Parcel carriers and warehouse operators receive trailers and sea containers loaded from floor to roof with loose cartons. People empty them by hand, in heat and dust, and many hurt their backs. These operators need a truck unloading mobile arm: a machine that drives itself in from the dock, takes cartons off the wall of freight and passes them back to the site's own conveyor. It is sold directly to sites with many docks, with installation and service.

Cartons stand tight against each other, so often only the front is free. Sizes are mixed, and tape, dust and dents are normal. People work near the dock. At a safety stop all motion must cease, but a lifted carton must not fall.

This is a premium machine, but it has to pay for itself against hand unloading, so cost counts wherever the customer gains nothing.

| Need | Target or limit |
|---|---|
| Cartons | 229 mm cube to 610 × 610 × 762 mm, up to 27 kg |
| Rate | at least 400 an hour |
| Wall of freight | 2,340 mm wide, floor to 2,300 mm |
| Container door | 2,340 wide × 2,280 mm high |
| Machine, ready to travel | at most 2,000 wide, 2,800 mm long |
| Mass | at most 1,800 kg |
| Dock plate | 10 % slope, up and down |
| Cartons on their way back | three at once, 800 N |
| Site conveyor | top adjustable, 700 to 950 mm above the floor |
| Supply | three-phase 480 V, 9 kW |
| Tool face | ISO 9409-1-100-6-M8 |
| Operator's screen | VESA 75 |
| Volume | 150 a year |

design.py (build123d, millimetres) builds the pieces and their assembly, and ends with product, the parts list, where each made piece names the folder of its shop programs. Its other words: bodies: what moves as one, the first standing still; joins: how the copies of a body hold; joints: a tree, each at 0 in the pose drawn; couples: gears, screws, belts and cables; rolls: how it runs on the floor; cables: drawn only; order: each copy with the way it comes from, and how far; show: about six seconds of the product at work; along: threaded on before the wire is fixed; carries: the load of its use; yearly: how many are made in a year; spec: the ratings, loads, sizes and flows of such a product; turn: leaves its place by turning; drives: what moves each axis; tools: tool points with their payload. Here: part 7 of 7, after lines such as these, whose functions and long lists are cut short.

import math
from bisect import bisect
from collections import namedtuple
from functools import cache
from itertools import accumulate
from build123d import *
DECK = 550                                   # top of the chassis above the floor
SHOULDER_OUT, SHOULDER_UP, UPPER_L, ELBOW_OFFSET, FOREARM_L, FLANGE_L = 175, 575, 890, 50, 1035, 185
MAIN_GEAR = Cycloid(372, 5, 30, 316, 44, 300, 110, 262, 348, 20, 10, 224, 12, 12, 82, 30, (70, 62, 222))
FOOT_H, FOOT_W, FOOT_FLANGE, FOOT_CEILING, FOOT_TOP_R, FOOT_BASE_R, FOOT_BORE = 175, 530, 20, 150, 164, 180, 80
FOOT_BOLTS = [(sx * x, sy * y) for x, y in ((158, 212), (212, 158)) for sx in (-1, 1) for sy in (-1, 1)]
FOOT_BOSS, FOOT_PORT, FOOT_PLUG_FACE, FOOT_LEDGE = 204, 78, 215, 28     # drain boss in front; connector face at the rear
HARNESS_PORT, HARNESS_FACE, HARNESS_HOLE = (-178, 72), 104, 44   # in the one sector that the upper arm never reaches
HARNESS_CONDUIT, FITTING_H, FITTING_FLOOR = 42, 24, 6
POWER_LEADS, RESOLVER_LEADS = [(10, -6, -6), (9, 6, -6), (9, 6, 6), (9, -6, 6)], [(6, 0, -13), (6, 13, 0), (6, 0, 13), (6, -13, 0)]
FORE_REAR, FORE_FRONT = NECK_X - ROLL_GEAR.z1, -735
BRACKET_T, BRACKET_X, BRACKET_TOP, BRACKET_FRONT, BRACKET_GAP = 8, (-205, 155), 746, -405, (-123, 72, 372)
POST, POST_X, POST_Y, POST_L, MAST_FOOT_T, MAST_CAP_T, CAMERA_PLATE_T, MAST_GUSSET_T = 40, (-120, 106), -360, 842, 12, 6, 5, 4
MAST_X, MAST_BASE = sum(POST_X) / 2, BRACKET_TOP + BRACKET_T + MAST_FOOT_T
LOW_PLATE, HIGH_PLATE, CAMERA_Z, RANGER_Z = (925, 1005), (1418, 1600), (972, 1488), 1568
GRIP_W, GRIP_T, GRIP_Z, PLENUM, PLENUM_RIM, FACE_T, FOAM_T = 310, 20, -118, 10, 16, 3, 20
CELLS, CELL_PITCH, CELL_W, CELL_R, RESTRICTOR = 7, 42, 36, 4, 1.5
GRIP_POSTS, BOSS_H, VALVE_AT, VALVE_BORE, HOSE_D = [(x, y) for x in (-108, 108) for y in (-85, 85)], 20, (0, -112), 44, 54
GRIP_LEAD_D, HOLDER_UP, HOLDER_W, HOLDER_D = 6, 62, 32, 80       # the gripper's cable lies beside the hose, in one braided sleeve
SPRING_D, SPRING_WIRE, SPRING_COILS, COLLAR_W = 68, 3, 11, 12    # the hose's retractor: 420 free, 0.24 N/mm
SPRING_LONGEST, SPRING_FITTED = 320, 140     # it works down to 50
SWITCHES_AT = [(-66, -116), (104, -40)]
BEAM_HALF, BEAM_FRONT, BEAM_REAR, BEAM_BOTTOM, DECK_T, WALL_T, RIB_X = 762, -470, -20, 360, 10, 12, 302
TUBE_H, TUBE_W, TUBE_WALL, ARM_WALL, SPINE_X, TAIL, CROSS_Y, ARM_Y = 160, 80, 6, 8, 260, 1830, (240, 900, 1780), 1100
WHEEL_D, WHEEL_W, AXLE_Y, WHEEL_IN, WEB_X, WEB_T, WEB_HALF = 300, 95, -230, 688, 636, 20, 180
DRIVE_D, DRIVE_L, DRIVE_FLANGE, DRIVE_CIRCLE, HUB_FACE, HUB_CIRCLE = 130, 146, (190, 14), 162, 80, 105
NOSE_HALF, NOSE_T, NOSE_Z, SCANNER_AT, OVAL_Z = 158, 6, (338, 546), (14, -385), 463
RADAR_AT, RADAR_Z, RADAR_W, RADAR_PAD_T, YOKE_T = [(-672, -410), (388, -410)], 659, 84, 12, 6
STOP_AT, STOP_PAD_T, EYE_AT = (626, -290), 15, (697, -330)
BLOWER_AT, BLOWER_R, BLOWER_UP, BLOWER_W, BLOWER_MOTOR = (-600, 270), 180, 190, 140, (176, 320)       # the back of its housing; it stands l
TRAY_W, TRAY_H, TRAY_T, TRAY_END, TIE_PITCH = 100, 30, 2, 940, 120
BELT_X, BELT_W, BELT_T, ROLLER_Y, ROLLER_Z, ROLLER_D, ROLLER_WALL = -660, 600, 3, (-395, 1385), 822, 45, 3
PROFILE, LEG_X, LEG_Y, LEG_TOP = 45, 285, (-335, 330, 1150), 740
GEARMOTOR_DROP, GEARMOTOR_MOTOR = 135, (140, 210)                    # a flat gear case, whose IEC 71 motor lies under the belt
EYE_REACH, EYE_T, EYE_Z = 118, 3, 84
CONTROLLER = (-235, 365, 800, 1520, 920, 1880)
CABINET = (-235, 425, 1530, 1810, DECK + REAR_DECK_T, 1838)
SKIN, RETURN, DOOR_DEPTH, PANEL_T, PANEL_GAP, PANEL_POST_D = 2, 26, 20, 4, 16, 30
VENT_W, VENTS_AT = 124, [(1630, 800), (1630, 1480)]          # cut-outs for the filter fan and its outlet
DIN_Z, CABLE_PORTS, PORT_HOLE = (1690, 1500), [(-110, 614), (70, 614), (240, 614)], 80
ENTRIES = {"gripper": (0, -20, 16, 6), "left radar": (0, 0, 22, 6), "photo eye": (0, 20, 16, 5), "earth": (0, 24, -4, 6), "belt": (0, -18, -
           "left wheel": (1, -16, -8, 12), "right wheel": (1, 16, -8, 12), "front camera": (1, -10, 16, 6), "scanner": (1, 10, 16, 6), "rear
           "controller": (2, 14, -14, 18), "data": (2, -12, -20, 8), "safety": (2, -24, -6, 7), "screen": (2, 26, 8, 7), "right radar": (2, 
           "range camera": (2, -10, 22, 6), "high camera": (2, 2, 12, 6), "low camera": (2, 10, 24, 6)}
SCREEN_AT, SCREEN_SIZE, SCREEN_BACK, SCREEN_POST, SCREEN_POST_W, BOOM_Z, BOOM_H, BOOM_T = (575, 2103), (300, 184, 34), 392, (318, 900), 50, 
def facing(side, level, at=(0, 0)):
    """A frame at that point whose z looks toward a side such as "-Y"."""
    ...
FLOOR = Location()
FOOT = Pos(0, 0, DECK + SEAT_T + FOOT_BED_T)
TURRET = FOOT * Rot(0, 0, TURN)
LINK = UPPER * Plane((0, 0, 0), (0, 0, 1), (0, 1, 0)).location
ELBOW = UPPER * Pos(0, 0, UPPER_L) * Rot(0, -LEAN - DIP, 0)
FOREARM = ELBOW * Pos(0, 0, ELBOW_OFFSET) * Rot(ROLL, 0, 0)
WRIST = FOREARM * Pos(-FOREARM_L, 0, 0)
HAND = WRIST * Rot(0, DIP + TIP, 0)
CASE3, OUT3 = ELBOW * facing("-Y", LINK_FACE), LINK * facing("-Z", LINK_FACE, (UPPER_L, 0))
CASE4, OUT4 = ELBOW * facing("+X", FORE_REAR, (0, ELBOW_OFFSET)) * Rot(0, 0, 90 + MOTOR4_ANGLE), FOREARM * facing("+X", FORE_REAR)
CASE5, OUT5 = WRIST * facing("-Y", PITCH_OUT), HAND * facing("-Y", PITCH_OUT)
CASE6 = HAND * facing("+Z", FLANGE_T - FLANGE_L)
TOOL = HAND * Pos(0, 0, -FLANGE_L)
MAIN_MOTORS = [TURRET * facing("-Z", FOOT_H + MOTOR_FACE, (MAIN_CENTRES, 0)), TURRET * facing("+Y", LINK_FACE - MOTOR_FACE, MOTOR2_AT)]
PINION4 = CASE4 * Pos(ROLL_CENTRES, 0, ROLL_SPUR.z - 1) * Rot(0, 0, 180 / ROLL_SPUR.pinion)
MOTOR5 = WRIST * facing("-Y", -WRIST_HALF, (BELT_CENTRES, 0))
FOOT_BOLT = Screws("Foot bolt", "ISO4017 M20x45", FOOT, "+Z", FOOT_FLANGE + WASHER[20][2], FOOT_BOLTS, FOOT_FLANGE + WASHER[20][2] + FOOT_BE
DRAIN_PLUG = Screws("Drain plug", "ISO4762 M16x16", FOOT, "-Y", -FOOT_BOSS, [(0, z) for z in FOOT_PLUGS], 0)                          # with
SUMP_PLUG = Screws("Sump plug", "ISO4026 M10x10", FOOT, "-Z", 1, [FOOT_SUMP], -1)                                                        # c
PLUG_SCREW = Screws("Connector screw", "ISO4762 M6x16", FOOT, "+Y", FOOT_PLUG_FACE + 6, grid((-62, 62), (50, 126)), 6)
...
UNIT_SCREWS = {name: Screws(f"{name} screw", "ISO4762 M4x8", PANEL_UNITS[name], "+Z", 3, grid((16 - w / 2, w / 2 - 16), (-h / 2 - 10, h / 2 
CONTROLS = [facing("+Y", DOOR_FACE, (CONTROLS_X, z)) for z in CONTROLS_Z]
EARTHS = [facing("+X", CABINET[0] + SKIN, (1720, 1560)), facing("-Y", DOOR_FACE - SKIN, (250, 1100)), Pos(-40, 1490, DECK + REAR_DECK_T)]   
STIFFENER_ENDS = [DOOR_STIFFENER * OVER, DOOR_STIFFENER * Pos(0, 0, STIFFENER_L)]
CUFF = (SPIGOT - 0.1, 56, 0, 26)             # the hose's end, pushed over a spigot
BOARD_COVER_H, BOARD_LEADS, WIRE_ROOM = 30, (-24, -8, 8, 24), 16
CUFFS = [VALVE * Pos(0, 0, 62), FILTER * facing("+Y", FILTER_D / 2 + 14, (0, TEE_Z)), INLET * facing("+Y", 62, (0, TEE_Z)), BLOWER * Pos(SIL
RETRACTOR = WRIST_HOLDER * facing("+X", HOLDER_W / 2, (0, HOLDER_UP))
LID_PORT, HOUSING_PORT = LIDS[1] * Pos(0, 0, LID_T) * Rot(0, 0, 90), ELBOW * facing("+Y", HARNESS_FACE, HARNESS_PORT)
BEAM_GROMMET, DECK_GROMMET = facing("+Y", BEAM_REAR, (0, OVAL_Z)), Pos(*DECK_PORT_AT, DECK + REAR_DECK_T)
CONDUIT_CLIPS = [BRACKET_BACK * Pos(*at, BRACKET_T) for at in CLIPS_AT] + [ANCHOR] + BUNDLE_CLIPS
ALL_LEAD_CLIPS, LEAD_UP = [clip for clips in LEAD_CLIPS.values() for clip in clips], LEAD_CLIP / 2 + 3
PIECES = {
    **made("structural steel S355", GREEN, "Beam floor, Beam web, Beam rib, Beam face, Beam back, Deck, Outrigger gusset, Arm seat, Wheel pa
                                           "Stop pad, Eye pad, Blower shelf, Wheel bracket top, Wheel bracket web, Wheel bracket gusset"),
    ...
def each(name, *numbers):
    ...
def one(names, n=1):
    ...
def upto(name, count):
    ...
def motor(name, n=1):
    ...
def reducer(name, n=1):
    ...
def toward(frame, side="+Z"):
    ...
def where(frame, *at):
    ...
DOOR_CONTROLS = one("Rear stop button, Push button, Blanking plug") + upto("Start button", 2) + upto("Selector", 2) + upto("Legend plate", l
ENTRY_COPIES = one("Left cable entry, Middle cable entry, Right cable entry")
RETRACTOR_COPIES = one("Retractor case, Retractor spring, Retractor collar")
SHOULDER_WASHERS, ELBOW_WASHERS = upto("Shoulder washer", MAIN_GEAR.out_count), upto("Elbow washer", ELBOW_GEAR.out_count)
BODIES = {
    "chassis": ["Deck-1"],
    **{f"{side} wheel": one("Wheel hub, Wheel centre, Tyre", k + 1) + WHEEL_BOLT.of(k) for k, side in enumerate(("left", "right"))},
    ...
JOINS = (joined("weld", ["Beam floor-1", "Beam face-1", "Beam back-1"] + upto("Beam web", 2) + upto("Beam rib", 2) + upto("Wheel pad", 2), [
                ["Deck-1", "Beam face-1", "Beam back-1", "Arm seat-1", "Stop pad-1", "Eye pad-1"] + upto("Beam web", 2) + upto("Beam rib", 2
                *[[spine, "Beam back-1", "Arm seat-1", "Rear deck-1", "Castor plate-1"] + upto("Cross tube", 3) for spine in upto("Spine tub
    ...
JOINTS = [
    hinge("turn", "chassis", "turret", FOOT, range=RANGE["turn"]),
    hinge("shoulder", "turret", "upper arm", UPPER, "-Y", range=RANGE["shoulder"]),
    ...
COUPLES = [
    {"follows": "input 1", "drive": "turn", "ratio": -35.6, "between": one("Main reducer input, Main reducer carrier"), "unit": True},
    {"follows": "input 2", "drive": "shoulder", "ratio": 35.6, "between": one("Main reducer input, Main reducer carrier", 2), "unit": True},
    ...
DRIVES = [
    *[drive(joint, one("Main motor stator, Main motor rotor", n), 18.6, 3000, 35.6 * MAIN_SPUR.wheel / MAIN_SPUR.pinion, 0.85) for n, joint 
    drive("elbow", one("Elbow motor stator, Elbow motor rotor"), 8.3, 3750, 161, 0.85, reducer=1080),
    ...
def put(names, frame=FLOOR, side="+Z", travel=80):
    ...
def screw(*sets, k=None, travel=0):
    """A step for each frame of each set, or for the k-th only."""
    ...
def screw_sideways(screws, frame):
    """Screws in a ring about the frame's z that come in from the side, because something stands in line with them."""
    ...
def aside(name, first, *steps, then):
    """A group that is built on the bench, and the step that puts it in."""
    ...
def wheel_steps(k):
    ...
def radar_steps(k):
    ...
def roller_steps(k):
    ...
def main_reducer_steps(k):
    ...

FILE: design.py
def main_motor_steps(k):
    return [*aside(f"motor {k + 1}", motor("Main", k + 1), put([f"Main pinion-{k + 1}"], MAIN_MOTORS[k], travel=90), *screw(PINION_SET, k=k), then=(MAIN_MOTORS[k], "-Z", 110)), *screw(MAIN_MOTOR_SCREW, k=k)]


CHASSIS_STEPS = [
    {"put": ["Beam floor-1"]}, put(upto("Beam web", 2) + upto("Beam rib", 2)), put("Beam face", side="-Y"), put("Beam back", side="+Y"), *aside("deck", "Deck", put("Eye pad", side="-Z"), then=(FLOOR, "+Z", 80)),
    put(upto("Outrigger gusset", 2), side="-X", travel=220), put(upto("Wheel pad", 2), side="-Z"),
    put(upto("Spine tube", 2), side="+Y"), put(upto("Cross tube", 3), travel=180), put("Outrigger tube", side="-X"), put("Arm seat, Rear deck, Stop pad"), put("Castor plate, Blower shelf, Cable tray", side="-Z"),
    put(["Earth boss-3"]), *[put([name], frame, travel=20) for name, frame in zip(upto("Tube cap", 2) + ["Outrigger cap-1"], TUBE_CAPS)],
    *wheel_steps(0), *wheel_steps(1), *[put(one("Castor top, Castor fork, Castor wheel", n), side="-Z") for n in (1, 2)], *screw(CASTOR_BOLT),
    put("Cable cleat"), *screw(CLEAT_SCREW), *[put([f"Cable clip-{n}"], frame, travel=12) for n, frame in enumerate(CONDUIT_CLIPS[2:], 3)],
    *[put([f"Lead clip-{n}"], frame, travel=12) for n, frame in enumerate(ALL_LEAD_CLIPS, 1)], put("Beam grommet", BEAM_GROMMET, travel=20), put("Deck grommet", travel=20),
    *[{"put": [name], "in_place": "wound"} for name in upto("Floor edge guard", 2)],
    *aside("rear scanner", "Scanner mount", put(one("Scanner base, Scanner body, Scanner window", 2), side="-Z"), *screw(SCANNER_SCREW, k=1), then=(FLOOR, "-Z", 60)), *screw(REAR_MOUNT_SCREW),
    *aside("sensors", "Sensor plate", put("Camera hood"), put("Hood stud"), put("Front camera", side="-Y"), *screw(OVAL_SCREW), put("Scanner base, Scanner body, Scanner window", side="-Z"), *screw(SCANNER_SCREW, k=0), then=(FLOOR, "-Y", 200)),
    *screw(NOSE_SCREW), *radar_steps(0), *radar_steps(1), put("Stop box, Stop lid, Stop button"), *screw(STOP_SCREW), put("Eye bolt"), put("Blower", travel=400), *screw(BLOWER_SCREW),
    put("Inlet stand, Relief valve, Filter, Filter gauge", travel=200), *screw(INLET_SCREW),
    *[put([f"{name}-{n}"], frame, travel=30) for n, frame in enumerate(CUFFS[1:], 2) for name in ("Hose cuff", "Hose clamp")]]
CONVEYOR_STEPS = [
    *[step for n in (1, 2) for step in aside(f"sill {n}", [f"Sill-{n}"], put([f"Short leg-{n}"]), *screw(SHORT_LEG_SCREW, k=n - 1), put([f"Leg-{n}"], side="-Y"), put([f"Leg-{n + 2}"], side="+Y"), put([f"Corner bracket-{n}"], side="-Y"),
                                             *[put([s.copies[n - 1]], s.seats[0], travel=s.length + 4) for s in SILL_END_SCREWS], then=(FLOOR, "+Z", 260))],
    *screw(SILL_SCREW, travel=210), *screw(CORNER_SCREW, travel=40), put("Hose anchor", travel=220), *aside("front crossbar", "Crossbar", put("Eye bracket", side="-Z"), *screw(EYE_BRACKET_SCREW), put(upto("Eye bracket nut", 2)), then=(FLOOR, "+Z", 120)),
    *aside("photo eye", "Eye plate", put("Photo eye", side="+Y"), *screw(PHOTO_EYE_SCREW), then=(FLOOR, "-Y", 80)), *screw(EYE_PLATE_SCREW), put(each("Eye bracket nut", 3, 4), side="+Y", travel=12), put(each("Crossbar", 2, 3)),
    *[step for n, side in ((1, "Left"), (2, "Right")) for step in aside(f"rail {n}", f"{side} rail", put([f"Jack block-{n}"], JACKS[n - 1]), then=(FLOOR, "+Z", 80))], *screw(RAIL_SCREW),
    *[put(one("Idler axle, Idler tube", n)) for n in (1, 2)], *screw(*IDLER_SCREWS), put("Slider bed"), *screw(*BED_SCREWS),
    put(upto("Bed nut", 4), side="+X", travel=20), put(each("Bed nut", 5, 6, 7, 8), side="-X", travel=20), *[put([f"Nut bar-{k + 1}"], frame, "-Z", 20) for k, frame in enumerate(NUT_BARS)],
    *roller_steps(0), *roller_steps(1), {"put": ["Belt-1"], "in_place": "wound"}, *[put([f"Tension nut-{k + 1}"], frame, travel=30) for k, frame in enumerate(JACKS)],
    *[{"put": [name], "path": [[0, JACK_SCREW.length + 4, 0], [0, 0, 120]]} for name in JACK_SCREW.copies],
    put("Shaft spacer", GEARMOTOR, travel=70), put("Roller key", JOURNALS[3], "+X", 10), put("Gearmotor, Gearmotor shaft", GEARMOTOR, travel=66), put("Shaft end washer", GEARMOTOR), *screw(SHAFT_END_SCREW, GEARMOTOR_SCREW)]
CABINET_STEPS = [
    *aside("stand", "Stand", put(upto("Stand side", 2), side="+Y"), put(["Stand-2"], side="+Y"), then=(FLOOR, "+Z", 80)), *screw(STAND_FOOT_SCREW),
    *[{"put": [name], "in_place": "wound"} for name in upto("Stand edge guard", 2)], put(one("Controller case, Control computer") + upto("Servo amplifier", 6)), *screw(STAND_TOP_SCREW), put("Target", side="-Y"), *screw(TARGET_SCREW),
    *aside("cabinet", "Cabinet floor", put("Cabinet shell"), put("Cabinet roof"), put(upto("Panel post", 4), side="+Y", travel=300), put(upto("Door sill", 2), side="+Y"),
           put(["Earth boss-1"], EARTHS[0]), put(upto("Hinge pin", 2), side="+X", travel=20), put(ENTRY_COPIES, side="-Y", travel=20), then=(FLOOR, "+Y", 300)),
    *screw(CASE_SCREW_DOWN, travel=60), put("Isolator knob", side="+X"),
    *aside("panel", "Mounting panel", put(upto("Top-hat rail", 2), side="+Y"), *screw(DIN_SCREW), *[put(upto(name, len(places)), side="+X", travel=540) for name, (w, h, d, places) in reversed(ON_RAILS.items())],
           *[put(upto(name, len(places)), side="+Y") for name, (w, h, d, places) in ON_PANEL.items()],
           *screw(*UNIT_SCREWS.values()), then=(FLOOR, "+Y", 300)),
    *screw(PANEL_SCREW), put("Mains gland, Filter fan, Outlet filter", side="+X", travel=60), put("Gland nut", side="-X", travel=20), {"put": ["Isolator-1"], "path": [[-60, 0, 0], [0, 220, 0]]},
    *aside("door", "Cabinet door", put(["Door stiffener-1", "Earth boss-2"], EARTHS[1]), put(upto("Hinge socket", 2), side="+X", travel=20), put("Door gasket", side="-Y"),
           *[put([f"Stiffener cap-{n}"], frame, travel=20) for n, frame in enumerate(STIFFENER_ENDS, 1)], put(DOOR_CONTROLS + ["Door handle-1"], side="+Y"), put(upto("Contact block", len(CONTROLS)) + ["Latch cam-1"], side="-Y"), then=(FLOOR, "+Y", 80))[:1],
    {"put": ["@door"], "path": [[0, 0, 30], [23, 0, 0], [0, 80, 0]]},
    *aside("screen post", "Screen post foot", put("Screen post"), put("Screen boom", side="-Y"), put("Post cap", travel=20), then=(FLOOR, "+Z", 40)), *screw(POST_PLATE_SCREW),
    put("Screen housing, Screen glass", side="-Y", travel=40), *screw(SCREEN_SCREW)]
ARM_STEPS = [
    put("Foot dowel, Sword pin"), put("Foot bed", travel=20),
    *aside("base", "Turret", put("Main seal", TURRET, "-Z", 150), *main_reducer_steps(0), *aside("foot", "Foot", put("Arm dowel", travel=30), put("Oil way seal", travel=20), then=(FLOOR, "-Z", 80)), *screw(OUT1_SCREW, DRAIN_PLUG, SUMP_PLUG),
           put("Oil plug", travel=20), put(one("Breather, Oil plug", 2), TURRET, "-Y", 20), put("Foot connector", side="+Y"), *screw(PLUG_SCREW), then=(FLOOR, "+Z", 60)),
    put(upto("Foot washer", len(FOOT_BOLTS)), travel=20), *screw(FOOT_BOLT), put("Harness clamp", TURRET, "-Y", 120), *screw(HARNESS_SCREW), put("Breather", travel=20),
    *main_motor_steps(0), *main_reducer_steps(1), put(["Main seal-2"], TURRET, "-Y", 20), *main_motor_steps(1),
    *aside("upper arm", "Upper arm", put(ARM_DOWEL.copies[1:], LINK, "-Z", 30), then=(LINK, "+Z", 40)), put(SHOULDER_WASHERS, LINK, travel=150), *screw(OUT2_SCREW, travel=150), put("Shoulder lid", LINK), *screw(LID_SCREWS[0]),
    *[put([f"Hose anchor-{n}"], HOSE_ANCHORS[n - 1], travel=20) for n in (2, 3)],
    *aside("elbow", "Elbow housing", put("Roll seal, Shaft seal", ELBOW, "-X", 90), put(["Grease nipple-2", "Harness bush-1"], ELBOW, "+Y", 20),
           *aside("roll shaft", "Roll shaft", put("Shaft bearing inner, Shaft bearing outer", PINION4, "-Z", 45), put("Roll pinion", PINION4, "-Z", 35), put("Roll pin", PINION4, "+X", 30), then=(ELBOW, "-X", 360)),
           *[put(names, ELBOW, "+X", 80) for names in ("Tail bearing inner, Tail bearing outer", "Tail spacer", "Coupling")], put(motor("Wrist"), ELBOW, "+X", 60), *screw(MOTOR4_SCREW),
           *aside("elbow drive", reducer("Elbow") + ["Elbow reducer seal-1"], put(motor("Elbow"), CASE3, travel=60), *screw(MOTOR3_SCREW, RELIEF_PLUG), put("Grease nipple", NIPPLES[0], travel=10), then=(CASE3, "-Z", 280)),
           *screw(CASE3_SCREW, NECK_PLUG), then=(LINK, "-Z", 60)),
    put(ELBOW_WASHERS, LINK, travel=150), *screw(OUT3_SCREW, travel=150), put("Elbow lid", LINK), *screw(LID_SCREWS[1]), put("Elbow grommet", LINK, travel=20), put("Motor cover", ELBOW, "+X", 240), *screw(COVER_SIDE_SCREW, COVER_TOP_SCREW),
    *aside("forearm", reducer("Roll"), *aside("forearm casting", "Forearm", put("Forearm dowel", CASE4, travel=20), put(["Forearm dowel-2"], FOREARM, "-X", 20), then=(CASE4, "-Z", 80)),
           *screw(OUT4_SCREW), put("Roll gear", CASE4), *screw(WHEEL4_SCREW), then=(CASE4, "-Z", 130)), *screw_sideways(CASE4_SCREW, CASE4),
    put("Hose holder", HOLDER, travel=20),
    *aside("wrist", "Wrist housing", *aside("pitch body", "Pitch body", put("Wrist dowel", CASE5, travel=40), then=(WRIST, "-X", 200)),
           put("Pitch reducer case, Pitch reducer bearing, Pitch wave generator, Pitch flexspline", CASE5), *screw(CASE5_SCREW), put(upto("Pitch washer", 8), CASE5, "-Z", 20), *screw(OUT5_SCREW),
           *aside("flange drive", "Flange reducer case, Flange reducer bearing, Flange wave generator, Flange flexspline", put(motor("Flange"), CASE6), *screw(MOTOR6_SCREW), then=(CASE6, "-Z", 220)),
           *screw(CASE6_SCREW), *aside("tool flange", "Tool flange", put(["Wrist dowel-2"], TOOL, travel=20), then=(TOOL, "-Z", 80)), *screw(OUT6_SCREW), put("Tool dowel", TOOL, "-Z"),
           put("Pitch bearing inner, Pitch bearing outer", STUB), put("Stub axle", STUB), *screw(STUB_SCREW),
           *aside("pitch motor", motor("Wrist", 2), put("Motor plate", MOTOR5), *screw(MOTOR5_SCREW), then=(MOTOR5, "+Z", 170)), *screw(PLATE5_SCREW),
           put("Motor pulley", MOTOR5), *screw(PULLEY_SETS[0]), *aside("wrist belt", "Reducer pulley", put("Wrist belt", MOTOR5, "-Z", 30), then=(MOTOR5, "+Z", 40)), *screw(PULLEY_SETS[1], travel=40),
           *[step for k in (0, 1) for step in (put([f"Wrist cover-{k + 1}"], WRIST_COVERS[k]), *screw(WRIST_COVER_SCREW, k=k))], then=(FOREARM, "-X", 40)),
    *screw_sideways(WRIST_SCREW, OUT4), put("Forearm guard", FOREARM, travel=180), *screw(GUARD_SCREW), put(RETRACTOR_COPIES, WRIST_HOLDER, travel=20)]
GRIPPER_STEPS = [
    put("Gripper top", TOOL, "-Z"), *screw(TOOL_SCREW),
    *aside("gripper", "Suction plate", put(["Gripper neck-1", "Vacuum valve-1"] + upto("Post boss", 4) + upto("Vacuum switch", 2) + upto("Board spacer", 4), TOOL), put(upto("Gripper post", 4) + one("Gripper board, Hose cuff"), TOOL), put("Hose clamp", TOOL),
           *screw(NECK_SCREW, VALVE_SCREW, POST_BOTTOM_SCREW, BOARD_SCREW), put("Board cover", TOOL), *screw(BOARD_COVER_SCREW), put(upto("Plenum spacer", 4) + ["Plenum seal-1"], TOOL, "-Z"),
           put("Face sheet", TOOL, "-Z"), *screw(FACE_SCREW, PROP_SCREW), put("Foam pad", TOOL, "-Z"), then=(TOOL, "-Z", 60)),
    *screw(POST_TOP_SCREW)]

MAST_STEPS = [
    put(["Bracket stay-1"] + upto("Mast sleeve", 2), TURRET, "-Y"),
    *aside("bracket", "Bracket back", put(upto("Bracket gusset", 2), TURRET, "-Y"), put("Bracket roof"), put("Resolver box, Resolver board", TURRET, "+Y", 100), *screw(BOX_SCREW),
           put(upto("Cable clip", 2), TURRET, "-Y", 12), then=(TURRET, "-Y", 220)),
    put(upto("Mast washer", 2), TURRET, "-Y", 20), *screw(MAST_BOLT, STAY_SCREW), put(MAST_DOWEL.copies, travel=20),
    *aside("mast", "Mast foot", put(upto("Mast post", 2)), *screw(POST_FOOT_SCREW), *[put([f"Mast gusset-{k + 1}"], TURRET, side) for k, side in enumerate(("-X", "+X"))], *screw(*GUSSET_POST_SCREWS), put("Mast cap"), *screw(POST_CAP_SCREW),
           put("Low camera plate", LOW_MOUNT), put("High camera plate", HIGH_MOUNT, "-Z"), *screw(LOW_PLATE_SCREW, HIGH_PLATE_SCREW), put(upto("Depth camera", 2) + ["Range camera-1"], LOW_MOUNT), *screw(CAMERA_SCREW), then=(TURRET, "+Z", 40)),
    *screw(MAST_FOOT_SCREW)]


# ---------------------------------------------------------------- product: cables and hose
def way(body, frame, *points):
    """Points of a cable on a body: x, y, z and, where it is set, the side that the cable heads for."""
    return [(body, (frame * Pos(*p[:3])).position, Vector(toward(frame, p[3])) if p[3:] else None) for p in points]


def headed(stops):
    """Where no heading is set, the cable heads between its neighbours."""
    return [(body, p, heading or sum(((b[1] - a[1]).normalized() for a, b in zip(stops[max(k - 1, 0):k + 1], stops[max(k, 1):k + 2])), Vector()).normalized()) for k, (body, p, heading) in enumerate(stops)]


def lane(stops, a, b):
    """One cable's place in a bundle that follows these points."""
    out, u = [], Vector(1, 0.1, 0.1)
    for body, p, heading in headed(stops):
        u = (u - heading * u.dot(heading)).normalized()
        out.append((body, p + u * a + heading.cross(u) * b, heading))
    return out


def cable(d, *legs, finish="black rubber"):
    return {"d": d, "finish": finish, "through": [[body, where(Pos(p)), where(Pos(heading))] for body, p, heading in headed([stop for leg in legs for stop in leg])]}


def fixed(*points):
    return way("chassis", FLOOR, *points)


def backward(stops):
    return [(body, p, heading and -heading) for body, p, heading in stops[::-1]]


DUCT, RISE = PANEL_FACE + 156, 34            # the cabinet's wires turn in front of its units
TOP, BOTTOM = 1, -1


def terminal(name, end, dx=0, k=0, out=0.5):
    """From the top or bottom of the k-th such unit in the cabinet, forward to the duct; out: the share of its depth."""
    w, h, d, places = {**ON_RAILS, **ON_PANEL}[name]
    x, z = (CASE.position.X + places[k][1], DIN_Z[places[k][0]]) if name in ON_RAILS else places[k]
    x, y, z = x + dx, PANEL_FACE + out * d, z + end * (h / 2 + 0.2)
    return fixed((x, y, z, "+Z" if end == TOP else "-Z"), (x, y + RISE, z + end * RISE, "+Y"), (x, DUCT, z + end * RISE, "+Y"))


def wired(a, b, r=RISE):
    """From one end in the cabinet through the duct to another."""
    p, q = a[-1][1], b[-1][1]
    along, r = (q - p).normalized(), min(r, (q - p).length / 2)
    turns = [p + along * r, q - along * r] if (q - p).length > 2 * r + 10 else [(p + q) / 2]
    return a + [("chassis", at + Vector(0, r, 0), along) for at in turns] + backward(b)


def leaving(name, start, r=RISE):
    """From a terminal out through this cable's hole in its entry."""
    k, dx, dz, d = ENTRIES[name]
    return wired(start, fixed(*[(CABLE_PORTS[k][0] + dx, y, CABLE_PORTS[k][1] + dz, "+Y") for y in (CABINET[2] - 20, CABINET[2] + 20, DUCT)]), r)


def outside(name, start, *legs, finish="black rubber"):
    return cable(ENTRIES[name][3], leaving(name, start, max(RISE, 3 * ENTRIES[name][3])), *legs, finish=finish)


def clipped(clip, a=0, b=0, up=LEAD_UP, side="+Y"):
    """Through a clip on the chassis, a beside and b above its centre."""
    return way("chassis", clip, (a, 0, up + b, side))


def along_tray(x, a, b):
    """Through the stands and a clip, along the tray at x, and into the front beam; a and b are its place in clip and grommet."""
    floor = DECK - TUBE_H - TRAY_H + TRAY_T + 6.2
    return (fixed((x + 50, 1400, 630 + b), (2 * a, 880, 615 + b, "-Y")) + clipped(BUNDLE_CLIPS[0], a, b, CLIP_UP, "-Y")
            + fixed((x, 690, 500 + b), (x, 540, floor, "-Y"), (x, 180, floor, "-Y"), (a, BEAM_REAR + 10, OVAL_Z + b, "-Y"), (a, BEAM_REAR - WALL_T - 8, OVAL_Z + b, "-Y")))


def along_left(a, b):
    """Through the stands and a clip, and down on to the left spine."""
    return fixed((-125 + 2 * a, 1390, 625 + b), (-135 + 2 * a, 920, 620 + b, "-Y"), (-145 + a, 850, 612 + b)) + clipped(BUNDLE_CLIPS[1], a, b, CLIP_UP, "-Y") + fixed((-270 + a, 620, 562 + b / 2))


def to_left_front(a):
    """On along the spine and the deck, to the conveyor's front leg."""
    return fixed((-292 + a, 320, DECK + 3.2, "-Y"), (-300 + a, 120, DECK + 3.2), (-339 + a, -30, DECK + 6, "-Y")) + [p for clip in LEAD_CLIPS["deck"][1:] for p in clipped(clip, -a)]


def over_spine(a):
    return (fixed((190 + a, 1380, 620), (170 + a, 880, 612, "-Y")) + clipped(LEAD_CLIPS["rear deck"][0], -a)
            + fixed((260 + a, 600, DECK + 6), (292 + a, 300, DECK + 3.2, "-Y"), (330 + a, 90, DECK + 4)) + clipped(LEAD_CLIPS["deck"][0], -a))


def across_elbow(a, b):
    """Out through the grommet on the elbow's axis, along the conduit, and in through the bush."""
    return (way("upper arm", LID_PORT, (a, b, -12, "+Z"), (a, b, FITTING_H, "+Z")) + lane(ELBOW_LOOP[2:-2], a, b)
            + way("elbow", HOUSING_PORT, (a, b, FITTING_H, "-Z"), (a, b, -14, "-Z"), (a, b, -26, "-Z")))


def ringed(body, holder):
    return way(body, holder, (-HOLDER_W / 2, 0, HOLDER_UP, "+X"), (HOLDER_W / 2, 0, HOLDER_UP, "+X"))


def from_box(z, a, b):
    """Out of a socket of the resolver box."""
    return way("turret", TURRET, (-60, -165 + a, z + b, "-X"), (-86, -165 + a, z + b, "-X"))


IN_FOOT = way("chassis", FOOT, (0, FOOT_PLUG_FACE, 88, "-Y"), (0, 62, 88, "-Y"), (0, 0, 150, "+Z")) + way("turret", TURRET, (0, 0, FOOT_H + MAIN_GEAR.tube[2], "+Z"))
TO_SHOULDER = way("turret", TURRET, (6, -26, 456), (-22, -94, 500), (-105, -140, 545))
TO_ELBOW = way("turret", TURRET, (-SHOULDER_OUT, -84, SHOULDER_UP, "+Y")) + way("upper arm", LINK, (0, 0, 160, "+Z"), (60, 0, 214, "+X"), (310, 0, 200), (640, 0, 195), (830, 0, 200, "+X"))
# The harness crosses the elbow in a corrugated conduit. That swivels on the joint's axis, and comes back in the sector that the upper arm never reaches, bowed away from it.
LOOP = ELBOW * facing("+Y", 0) * Rot(0, 0, -math.degrees(math.atan2(HARNESS_PORT[1], HARNESS_PORT[0])))
ELBOW_LOOP = (way("upper arm", LID_PORT, (0, 0, FITTING_FLOOR, "+Z"), (0, 0, FITTING_H, "+Z")) + way("elbow", LOOP, (35, 0, 378), (122, 0, 412, "+X"), (210, 0, 374), (244, 0, 290, "-Z"), (218, 0, 206))
              + way("elbow", HOUSING_PORT, (0, 0, FITTING_H, "-Z"), (0, 0, FITTING_FLOOR, "-Z")))
UNDER_MOTOR = way("elbow", ELBOW, (-162, 28, 54), (-124, -8, 8), (-78, -10, -50))
TO_COVER = UNDER_MOTOR + way("elbow", ELBOW, (0, -6, -86, "+X"), (90, -8, -58))
TO_WRIST = way("elbow", ELBOW, (-178, 40, 58), (-212, 0, ELBOW_OFFSET, "-X")) + way("forearm", FOREARM, (FORE_REAR - 10, 0, 0, "-X"), (FORE_FRONT, 0, 0, "-X"))
TO_HAND = way("forearm", WRIST, (252, 40, 0), (222, 88, 0), (170, 112, 0, "-X"), (34, 112, 0, "-X"), (0, 80, 0, "-Y"))
# Hose and gripper cable share a braided sleeve, with no straps. It is anchored on the deck, the turret and the upper arm, with a rolling loop of 1270 for axis 1, which needs 1150, and a loop for axis 2.
# From the loop behind the elbow it slides through a guide and the retractor. That draws back 180 and pays out 90, and the bight round the wrist 100 more:
# with a hose on, axis 6 works from 80 degrees back to 100 on, and the controller unwinds it between cartons.
HOSE_WAY = (ringed("chassis", HOSE_ANCHORS[0]) + fixed((-308, -250, 618), (-300, -368, 664), (-295, -416, 780), (-294, -368, 894), (-294, -250, 940, "+Y"))
            + ringed("turret", HOSE_ANCHORS[1]) + way("turret", TURRET, (145, 259, 266), (331, 197, 374), (345, 167, 529))
            + way("upper arm", LINK, (290, 235, 205)) + ringed("upper arm", HOSE_ANCHORS[2]) + way("upper arm", LINK, (530, 226, 200), (624, 364, 182), (741, 444, 170))
            + way("upper arm", ELBOW, (287, 160, -317), (314, 160, -199), (280, 160, -60), (150, 160, 110))
            + way("elbow", ELBOW, (-10, 145, 207), (-157, 143, 207)) + backward(ringed("elbow", HOLDER)) + way("elbow", ELBOW, (-353, 168, 42))
            + way("forearm", RETRACTOR, (0, 0, SPRING_LONGEST + COLLAR_W + 4, "-Z"), (0, 0, -HOLDER_W, "-Z")) + way("forearm", FOREARM, (-876, 122, -128))
            + way("hand", HAND, (10, 172, -112, "-X")) + way("gripper", TOOL, (-154, 8, 94), (-128, -82, 104), (-76, -122, 82), (-24, -118, 36)))
# The conduit hangs in a bight behind the beam: 1.6 m are free between its anchor and the bracket, for the turret's whole swing.
CONDUIT_WAY = (fixed((345, 620, 470, "-Y"), (345, 160, 460, "-Y")) + way("chassis", ANCHOR, (0, 60, CLIP_UP, "-Y"), (0, -20, CLIP_UP, "-Y"))
               + fixed((700, 120, 450, "+Y"), (590, 270, 450, "-X"), (420, 210, 530), (350, 20, 578), (338, -160, 568), (305, -290, 590), (238, -305, 670))
               + way("turret", TURRET, (120, -250, 260), (CLIPS_AT[0][0], CLIP_Y, 385, "+Z"), (CLIPS_AT[0][0], CLIP_Y, BRACKET_TOP + 30, "+Z")))
TO_CONDUIT = fixed((215, 1380, 640), (200, 860, 650), (290, 780, 610), (345, 715, 530))
UP_MAST = way("turret", TURRET, (108, -280, 850), (POST_X[1], -326, 930, "+Z"))
UNDER_CONTROLLER = CONTROLLER[4] - 30
POWER_D, RESOLVER_D = 12, 6
WRIST_END, HAND_END = (lambda y: way("forearm", WRIST, (255, y / 2, 30), (206.4, y, 44, "-X"))), (lambda x, z: way("hand", HAND, (x, 58, z + 20), (0, 37.4, z)))
# Motors 3 to 6: the last legs of the power cables and of the resolver leads
POWER_ENDS = [lane(UNDER_MOTOR, -6, -6) + way("elbow", ELBOW, (-18.4, -43, -73, "+X")), lane(TO_COVER, -5, 3) + way("elbow", ELBOW, (150, 18, 0), (162, -30, 41, "-Y")),
              lane(TO_WRIST, 5, 0) + WRIST_END(-6), lane(TO_WRIST, -5, 0) + lane(TO_HAND, 0, 5) + HAND_END(5, -43)]
RESOLVER_ENDS = [lane(UNDER_MOTOR, 6, -6) + way("elbow", ELBOW, (-18.4, -28, -73, "+X")), lane(TO_COVER, 5, 3) + way("elbow", ELBOW, (150, -36, -15), (162, -41, 34.9, "+Z")),
                 lane(TO_WRIST, 0, 7) + WRIST_END(-19), lane(TO_WRIST, 0, -7) + lane(TO_HAND, 0, -5) + HAND_END(-5, -33)]
EARTH = "#8fbf26 plastic"
# Supply: 3 x 480 V, 32 A by the trailing cable, through its cleat, the isolator and the residual current breaker to five breakers of 16 A. Earth goes from the terminal block to shell, door and chassis, and in each motor's cable.
# 480 V 16 A: the controller, which stays on at a stop. Its six amplifiers drive motors 1 and 2 (11 A, 28 A peak), 3 (5.4 A, 17 A peak), 4, 5 (2.5 A, 8 A peak) and 6 (1.9 A, 6 A peak).
#   Each motor has a power cable from the foot connector, with three phases, earth and its 24 V 1 A brake: 24 power and 12 signal poles.
#   Each resolver has its own lead to the resolver box, whose data and 24 V take 8 more signal poles.
# 480 V 6 A: one inverter for the blower, one for the belt's gear motor, each with its own breaker and cable.
# 48 V 105 A: the traction supply, behind both contactors, by two cores of 25 mm2 to the fuse block. From there 32 A and 6 mm2 go to each wheel controller (25 A, 50 A peak; a motor takes 45 A at its peak torque)
#   and to the chopper, which takes what braking returns, 700 W down a dock plate. Each wheel drive has one hybrid cable, with its brake and encoder.
# 24 V 20 A: the logic supply, through the electronic fuse: 15 A for the computer, 4 A for the safety controller, 2 A each for the switch, the field module, the fan and the logic of each wheel controller, which so stays up at a stop.
#   The computer feeds screen and cameras, the safety controller the radars and both scanners; each port is limited to 2 A, and data and power share one cable.
#   The gripper board drives the valve (0.35 A) and reads both vacuum switches. The controller feeds its own fan.
# Commands: a field bus runs from the computer through both inverters, then both wheel controllers; the switch joins the computer, the robot controller, the safety controller and the field module.
#   The blower runs by a wire of its own from the safety controller, whatever the bus does.
# Both stop buttons, the radars and both scanners go to the safety controller on two channels. It has the robot controller brake the arm and close its brakes; wheels and belt ramp down, their torque is taken off,
#   and both contactors drop. The blower runs on and the valve stays open, so that the carton is held.
#   The rear scanner watches the way back and both flanks. The arm's safe zones keep it off the door and the belt's end, so that someone at the buttons only bars reversing.
# Air: 49 foam cells, each through its restrictor, the plenum, the valve, the hose (drawn as a cable, simplified), the filter, the non-return flap and the blower.
CABLES = [
    # the arm's motors and resolvers
    cable(POWER_D, lane(IN_FOOT, 18, 6), way("turret", TURRET, (48, -30, 470), (84, -82, 535), (137.4, -89, 561, "+X"))),
    cable(POWER_D, lane(IN_FOOT, 8, 19), way("turret", TURRET, (30, -45, 480), (5, -100, 545), (-32, -160, 572), (-32, -205.2, 573, "-Y"))),
    cable(8, lane(IN_FOOT, 16, -12), way("turret", TURRET, (30, -45, 435), (30, -124.8, 440, "-Y"))),
    cable(RESOLVER_D, from_box(421, 4, 0), way("turret", TURRET, (-112, -135, 425), (-70, -100, 440), (70, -100, 470), (105, -90, 525), (137.4, -89, 538, "+X"))),
    cable(RESOLVER_D, from_box(421, -4, 0), way("turret", TURRET, (-125, -180, 465), (-95, -170, 545), (-52, -170, 570), (-50, -205.2, 573, "-Y"))),
    *[cable(d, lane(IN_FOOT, a - 7, b - 3), lane(TO_SHOULDER, a, b), lane(TO_ELBOW, a, b), across_elbow(a, b), end) for (d, a, b), end in zip(POWER_LEADS, POWER_ENDS)],
    *[cable(d, from_box(471, a / 3, b / 3), way("turret", TURRET, (-140 + a / 2, -165 + b / 2, 505), (-172 + a / 2, -140, 555 + b / 2)), lane(TO_ELBOW, a, b), across_elbow(a, b), end) for (d, a, b), end in zip(RESOLVER_LEADS, RESOLVER_ENDS)],
    cable(HARNESS_CONDUIT, ELBOW_LOOP),
    # the vacuum, and the gripper's cable
    cable(HOSE_D, way("chassis", CUFFS[3], (0, 0, CUFF[3], "+Z")), fixed((-530, 49, 606)), way("chassis", CUFFS[2], (0, 0, 180, "-Z"), (0, 0, CUFF[3], "-Z"))),
    cable(HOSE_D, way("chassis", CUFFS[1], (0, 0, CUFF[3], "+Z")), fixed((-701, -23, 666), (-600, 54, 693), (-453, 99, 672), (-351, 58, 631)), lane(HOSE_WAY, -GRIP_LEAD_D / 2, 0),
          way("gripper", TOOL, (*VALVE_AT, GRIP_Z + 88, "-Z"))),
    outside("gripper", terminal("Field module", BOTTOM, -14), along_left(7, 7), fixed((-282, 330, 566), (-288, 100, 600)), lane(HOSE_WAY, HOSE_D / 2, 0)[:-2],
            way("gripper", TOOL, (-84, -112, 30), (-124, -122, -14), (-176, -50, -38), (-170, 90, -50), (-60, 205, -85), (BOARD_LEADS[3], 165, GRIP_Z + 12, "-Y"), (BOARD_LEADS[3], 120, GRIP_Z + 12, "-Y"))),
    *[cable(4, way("gripper", TOOL, (x, 120, GRIP_Z + 12, "+Y"), (x, 158, GRIP_Z + 12, "+Y"), *rest)) for x, rest in (
        (BOARD_LEADS[2], [(60, 180, GRIP_Z + 26), (140, 110, -80), (150, -60, -60), (112, -118, -76), (82.2, -112, GRIP_Z + 38, "-X")]),
        (BOARD_LEADS[1], [(30, 185, GRIP_Z + 40), (125, 130, -50), (160, 30, -20), (136, -40, -24), (*SWITCHES_AT[1], GRIP_Z + 66.2, "-Z")]),
        (BOARD_LEADS[0], [(-70, 175, GRIP_Z + 26), (-165, 80, -40), (-185, -40, 10), (-120, -128, 24), (*SWITCHES_AT[0], GRIP_Z + 66.2, "-Z")]))],
    # the mast's cameras, in their conduit
    cable(CONDUIT_D, CONDUIT_WAY),
    *[outside(name, terminal("Vision computer", BOTTOM, dx), lane(TO_CONDUIT + CONDUIT_WAY + UP_MAST, *place), way("turret", TURRET, *end)) for name, dx, place, end in (
        ("range camera", 70, (0, 5), [(POST_X[1] + 6, -328, 1200), (POST_X[1], -324, 1460), (40, -318, 1590), (0, -312, 1634), (-40, -306, 1606), (MAST_X + RANGER_SOCKET[0], POST_Y + POST / 2 + 0.2, RANGER_SOCKET[1], "-Y")]),
        ("high camera", 85, (5, -3), [(POST_X[1] - 4, -328, 1200), (POST_X[1] - 10, -330, 1350), (66, -364, 1420), (60, -372, CAMERA_Z[1] - 22, "+Z")]),
        ("low camera", 100, (-5, -3), [(60, -340, 985), (25, -380, 1045), (MAST_X, -420, CAMERA_Z[0] + 8, "-Z")]))],
    # supply and controller
    cable(MAINS_D, fixed((1100, 2700, 11, "-X"), (600, 2400, 11), (430, 1950, 340)), way("chassis", CLEAT, (0, 40, CLEAT_H / 2, "-Y"), (0, -40, CLEAT_H / 2, "-Y")),
          fixed((490, 1420, 480), (570, 1510, 610), (550, 1660, 640), (CABINET[1] + 30, 1700, 640, "-X"), (CABINET[1] - 14, 1700, 640, "-X"), (340, 1715, 720), (372, 1740, 1200), (385, 1700, 1654.8, "+Z"))),
    cable(14, fixed((385, 1700, 1725.2, "+Z"), (355, 1645, 1790), (CASE.position.X + ON_RAILS["Residual current breaker"][3][0][1], 1585, 1732.7, "-Z"))),
    cable(10, wired(terminal("Residual current breaker", BOTTOM), terminal("Breaker", TOP, 14))),
    *[cable(10, wired(terminal("Breaker", TOP, -14, k), terminal("Breaker", TOP, 0, k + 1))) for k in range(4)],
    *[cable(8, wired(terminal(*a), terminal(*b))) for a, b in (
        (("Breaker", BOTTOM, 0, 1), ("Inverter", TOP, -20, 0)), (("Breaker", BOTTOM, 0, 2), ("Inverter", TOP, -20, 1)), (("Breaker", BOTTOM, 0, 3), ("Logic supply", TOP)),
        (("Breaker", BOTTOM, 0, 4), ("Contactor", TOP, 0, 0)), (("Contactor", BOTTOM, 12, 0), ("Contactor", TOP, 0, 1)), (("Contactor", BOTTOM, 12, 1), ("Traction supply", TOP, 50)))],
    cable(6, fixed((385, 1685, 1654.8, "-Z"), (250, 1765, 1600), (-80, 1750, 1570)), backward(terminal("Terminal block", TOP, 15)), finish=EARTH),
    cable(6, terminal("Terminal block", TOP, -20)[:2], way("chassis", EARTHS[0], (0, 0, 18.2, "-Z")), finish=EARTH),
    cable(6, terminal("Terminal block", BOTTOM, 15), fixed((-90, 1765, 1380), (100, 1770, 1130), (340, 1775, 1000), (300, 1760, 1060)), way("door", EARTHS[1], (0, 0, 18.2, "-Z")), finish=EARTH),
    outside("earth", terminal("Terminal block", BOTTOM, -20), fixed((-58, 1484, 620)), way("chassis", EARTHS[2], (0, 0, 18.2, "-Z")), finish=EARTH),
    outside("controller", terminal("Breaker", BOTTOM), fixed((225, 1380, 640), (140, 1160, 790), (120, 1140, UNDER_CONTROLLER, "+Z"))),
    outside("data", terminal("Network switch", BOTTOM, 20), fixed((205, 1380, 620), (190, 1200, 760), (170, 1180, UNDER_CONTROLLER, "+Z"))),
    outside("safety", terminal("Safety controller", BOTTOM, 58), fixed((180, 1380, 630), (100, 1220, 760), (80, 1190, UNDER_CONTROLLER, "+Z"))),
    *[cable(d, fixed((x, 1080, UNDER_CONTROLLER, "-Z"), (x, 980, 700), (x, 860, 650, "-Y"), (x / 2, 480, 650), (x / 2, FOOT_PLUG_FACE + 60, FOOT.position.Z + 88, "-Y"))) for d, x in ((24, -40), (14, 40))],
    outside("screen", terminal("Vision computer", BOTTOM, 55), fixed((330, 1475, 660), (392, 1400, 760), (385, 1250, 930), (375, 1000, 1500), (372, 915, 1900), (366, 850, 2030), (430, 640, 2058), (490, 470, 2052), (500, SCREEN_BACK + 0.2, 2050, "-Y"))),
    # drives on the chassis
    *[cable(11, wired(terminal("Traction supply", TOP, dx - 40), terminal("Fuse block", TOP, dx))) for dx in (-12, 12)],
    *[cable(10, wired(terminal("Fuse block", BOTTOM, dx), terminal(name, BOTTOM, 14, k))) for dx, name, k in ((-18, "Wheel controller", 0), (0, "Wheel controller", 1), (18, "Brake chopper", 0))],
    *[outside(name, terminal("Wheel controller", BOTTOM, -14, k), along_tray(20 * s, 6.5 * s, -3), fixed((60 * s, -130, 440), (150 * s, -215, 385), (225 * s, AXLE_Y, 346)),
              *[clipped(clip) for clip in LEAD_CLIPS["floor"][2 * k:2 * k + 2]], fixed((456 * s, AXLE_Y, 318), (510 * s, AXLE_Y, 268), (530 * s, AXLE_Y, (WHEEL_D + DRIVE_D) / 2 + 0.2, "-Z")))
      for k, (name, s) in enumerate((("left wheel", -1), ("right wheel", 1)))],
    outside("belt", terminal("Inverter", BOTTOM, 0, 0), fixed((-160, 1468, 602), (-250, 1418, 599)), way("chassis", GEARMOTOR, (0, GEARMOTOR_DROP + 88, -34.8, "-Z"))),
    outside("blower", terminal("Inverter", BOTTOM, 0, 1), along_left(-4, -6), fixed((-330, 520, 610), (-440, 440, 690)), way("chassis", BLOWER, (50.2, 160, BLOWER_UP + 112, "-X"))),
    # the safety circuit
    outside("stop", terminal("Safety controller", BOTTOM, 46), over_spine(3), fixed((470, -170, 554), (540, -270, 570), (STOP_AT[0] - 40.2, STOP_AT[1], 590, "+X"))),
    outside("right radar", terminal("Safety controller", BOTTOM, 34), over_spine(-3),
            fixed((402, -200, 554), (RADAR_AT[1][0], -310, 572), (RADAR_AT[1][0], -352, 576), (RADAR_AT[1][0], -370, 612), (RADAR_AT[1][0], RADAR_AT[1][1] + 18.2, 636, "-Y"))),
    outside("left radar", terminal("Safety controller", BOTTOM, 22), along_left(-6, 6), to_left_front(-3),
            fixed((-352, -408, 554), (-420, -420, 554.5, "-X"), (-560, -385, 562), (-630, -362, 600), (RADAR_AT[0][0], RADAR_AT[0][1] + 18.2, 636, "-Y"))),
    outside("scanner", terminal("Safety controller", BOTTOM, 10), along_tray(6, 3.5, 7), fixed((50, -110, 450), (85, -185, 380), (70, -250, 305), (40, SCANNER_AT[1] + 72.2, 290, "-Y"))),
    outside("rear scanner", terminal("Safety controller", BOTTOM, -2), way("chassis", DECK_GROMMET, (0, 0, 6, "-Z"), (0, 0, -14, "-Z")), fixed((30, 1425, 430), (-25, 1425, 368)),
            clipped(LEAD_CLIPS["castor plate"][0]), way("chassis", SCANNERS[1], (40, 72.2, -48, "-Y"))),
    *[cable(5, way("door", frame, (0, 0, -SKIN - 44.2, "-Z")), fixed((300, 1750, frame.position.Z - 10), (150 + 8 * k, 1745, 1600)), backward(terminal("Safety controller", TOP, 10 + 10 * k))) for k, frame in enumerate(CONTROLS)],
    *[cable(5, wired(terminal("Safety controller", TOP, dx), terminal("Contactor", BOTTOM, -12, k))) for k, dx in enumerate((-45, -58))],
    *[cable(4, wired(terminal("Safety controller", BOTTOM, dx), terminal(name, TOP, 0, k))) for dx, name, k in ((-50, "Wheel controller", 0), (-38, "Wheel controller", 1), (-26, "Inverter", 0))],
    cable(4, wired(terminal("Safety controller", BOTTOM, -14), terminal("Inverter", TOP, -36, 1))),
    # 24 V, network and field bus
    cable(8, wired(terminal("Logic supply", BOTTOM), terminal("Circuit protector", TOP))),
    *[cable(d, wired(terminal("Circuit protector", BOTTOM, dx), terminal(*b))) for d, dx, b in (
        (8, 14, ("Vision computer", TOP, 100)), (5, 4, ("Safety controller", TOP, -20)), (5, -5, ("Network switch", TOP, 18)), (5, -14, ("Field module", TOP, 12)))],
    *[cable(5, wired(terminal("Circuit protector", BOTTOM, dx, 0, 0.3), terminal("Wheel controller", TOP, -11, k))) for k, dx in enumerate((-10, 10))],
    cable(4, terminal("Circuit protector", BOTTOM, 0, 0, 0.3), fixed((340, 1725, 1350), (355, 1660, 1000), (395, VENTS_AT[0][0], VENTS_AT[0][1] + VENT_W / 2, "-Z"))),
    *[cable(6, wired(terminal(*a), terminal(*b))) for a, b in (
        (("Network switch", BOTTOM, -18), ("Vision computer", TOP, -40)), (("Network switch", TOP, 0), ("Safety controller", TOP, -32)), (("Network switch", TOP, -18), ("Field module", TOP, -12)),
        (("Vision computer", TOP, 70), ("Inverter", TOP, 8, 1)), (("Inverter", TOP, 28, 1), ("Inverter", TOP, 14, 0)),
        (("Inverter", TOP, 28, 0), ("Wheel controller", TOP, 22, 1)), (("Wheel controller", TOP, -22, 1), ("Wheel controller", TOP, 22, 0)))],
    outside("front camera", terminal("Vision computer", BOTTOM, 30), along_tray(-6, -3.5, 7), fixed((0, -200, 470), (0, BEAM_FRONT - NOSE_T + 0.2, OVAL_Z, "-Y"))),
    outside("photo eye", terminal("Field module", BOTTOM, 14), along_left(7, -3), to_left_front(3),
            fixed((-345, -425, 565), (-430, -445, 660), (-540, -447, 785), (BELT_X + 40.2, LEG_Y[0] - EYE_REACH + 9, LEG_TOP + EYE_Z, "-X"))),
]

product = {
    "name": "Truck unloading mobile arm",
    "yearly": 150,
    "pieces": PIECES, "bodies": BODIES, "joins": JOINS, "joints": JOINTS, "couples": COUPLES, "drives": DRIVES,
    "cables": CABLES,
    "tools": [{"on": "Foam pad-1", "at": where(FOAM), "payload_kg": 27}],
    "rolls": {"along": [0, -1, 0], "wheels": [["left wheel", "Tyre-1"], ["right wheel", "Tyre-2"], ["castor wheel 1", "Castor wheel-1"], ["castor wheel 2", "Castor wheel-2"]]},
    "order": CHASSIS_STEPS + ARM_STEPS + GRIPPER_STEPS + MAST_STEPS + CONVEYOR_STEPS + CABINET_STEPS,
    "show": [{"move": {"roll": 300, "turn": 80, "shoulder": 25, "elbow": -30, "pitch": -55, "twist": -4}, "seconds": 1.6},
             {"move": {"shoulder": 55, "elbow": -68, "pitch": -70, "flange": 45}, "seconds": 0.9},
             {"move": {"shoulder": 25, "elbow": -35, "pitch": -50, "twist": 50}, "seconds": 0.9},
             {"move": {"turn": 0, "shoulder": 0, "elbow": 14, "pitch": -12, "twist": 0, "flange": -80}, "seconds": 1.5},
             {"move": {"elbow": 0, "pitch": 0, "flange": 0, "rear roller": -1440}, "seconds": 1.1}],
    "carries": [{"on": ["Slider bed-1"], "newtons": 800}],                # three cartons of 27 kg
    "spec": {"grams": 1400000,
             "flows": [{"of": "air", "bar": 0.45, "in": where(FOAM, 0, 0, 4), "out": where(VALVE, 0, 0, 84), "bore": RESTRICTOR}],
             "volts": 480, "watts": 9000, "mates": [["Tool flange-1", "PCD 100"], ["Screen boom-1", "VESA 75"]]}}
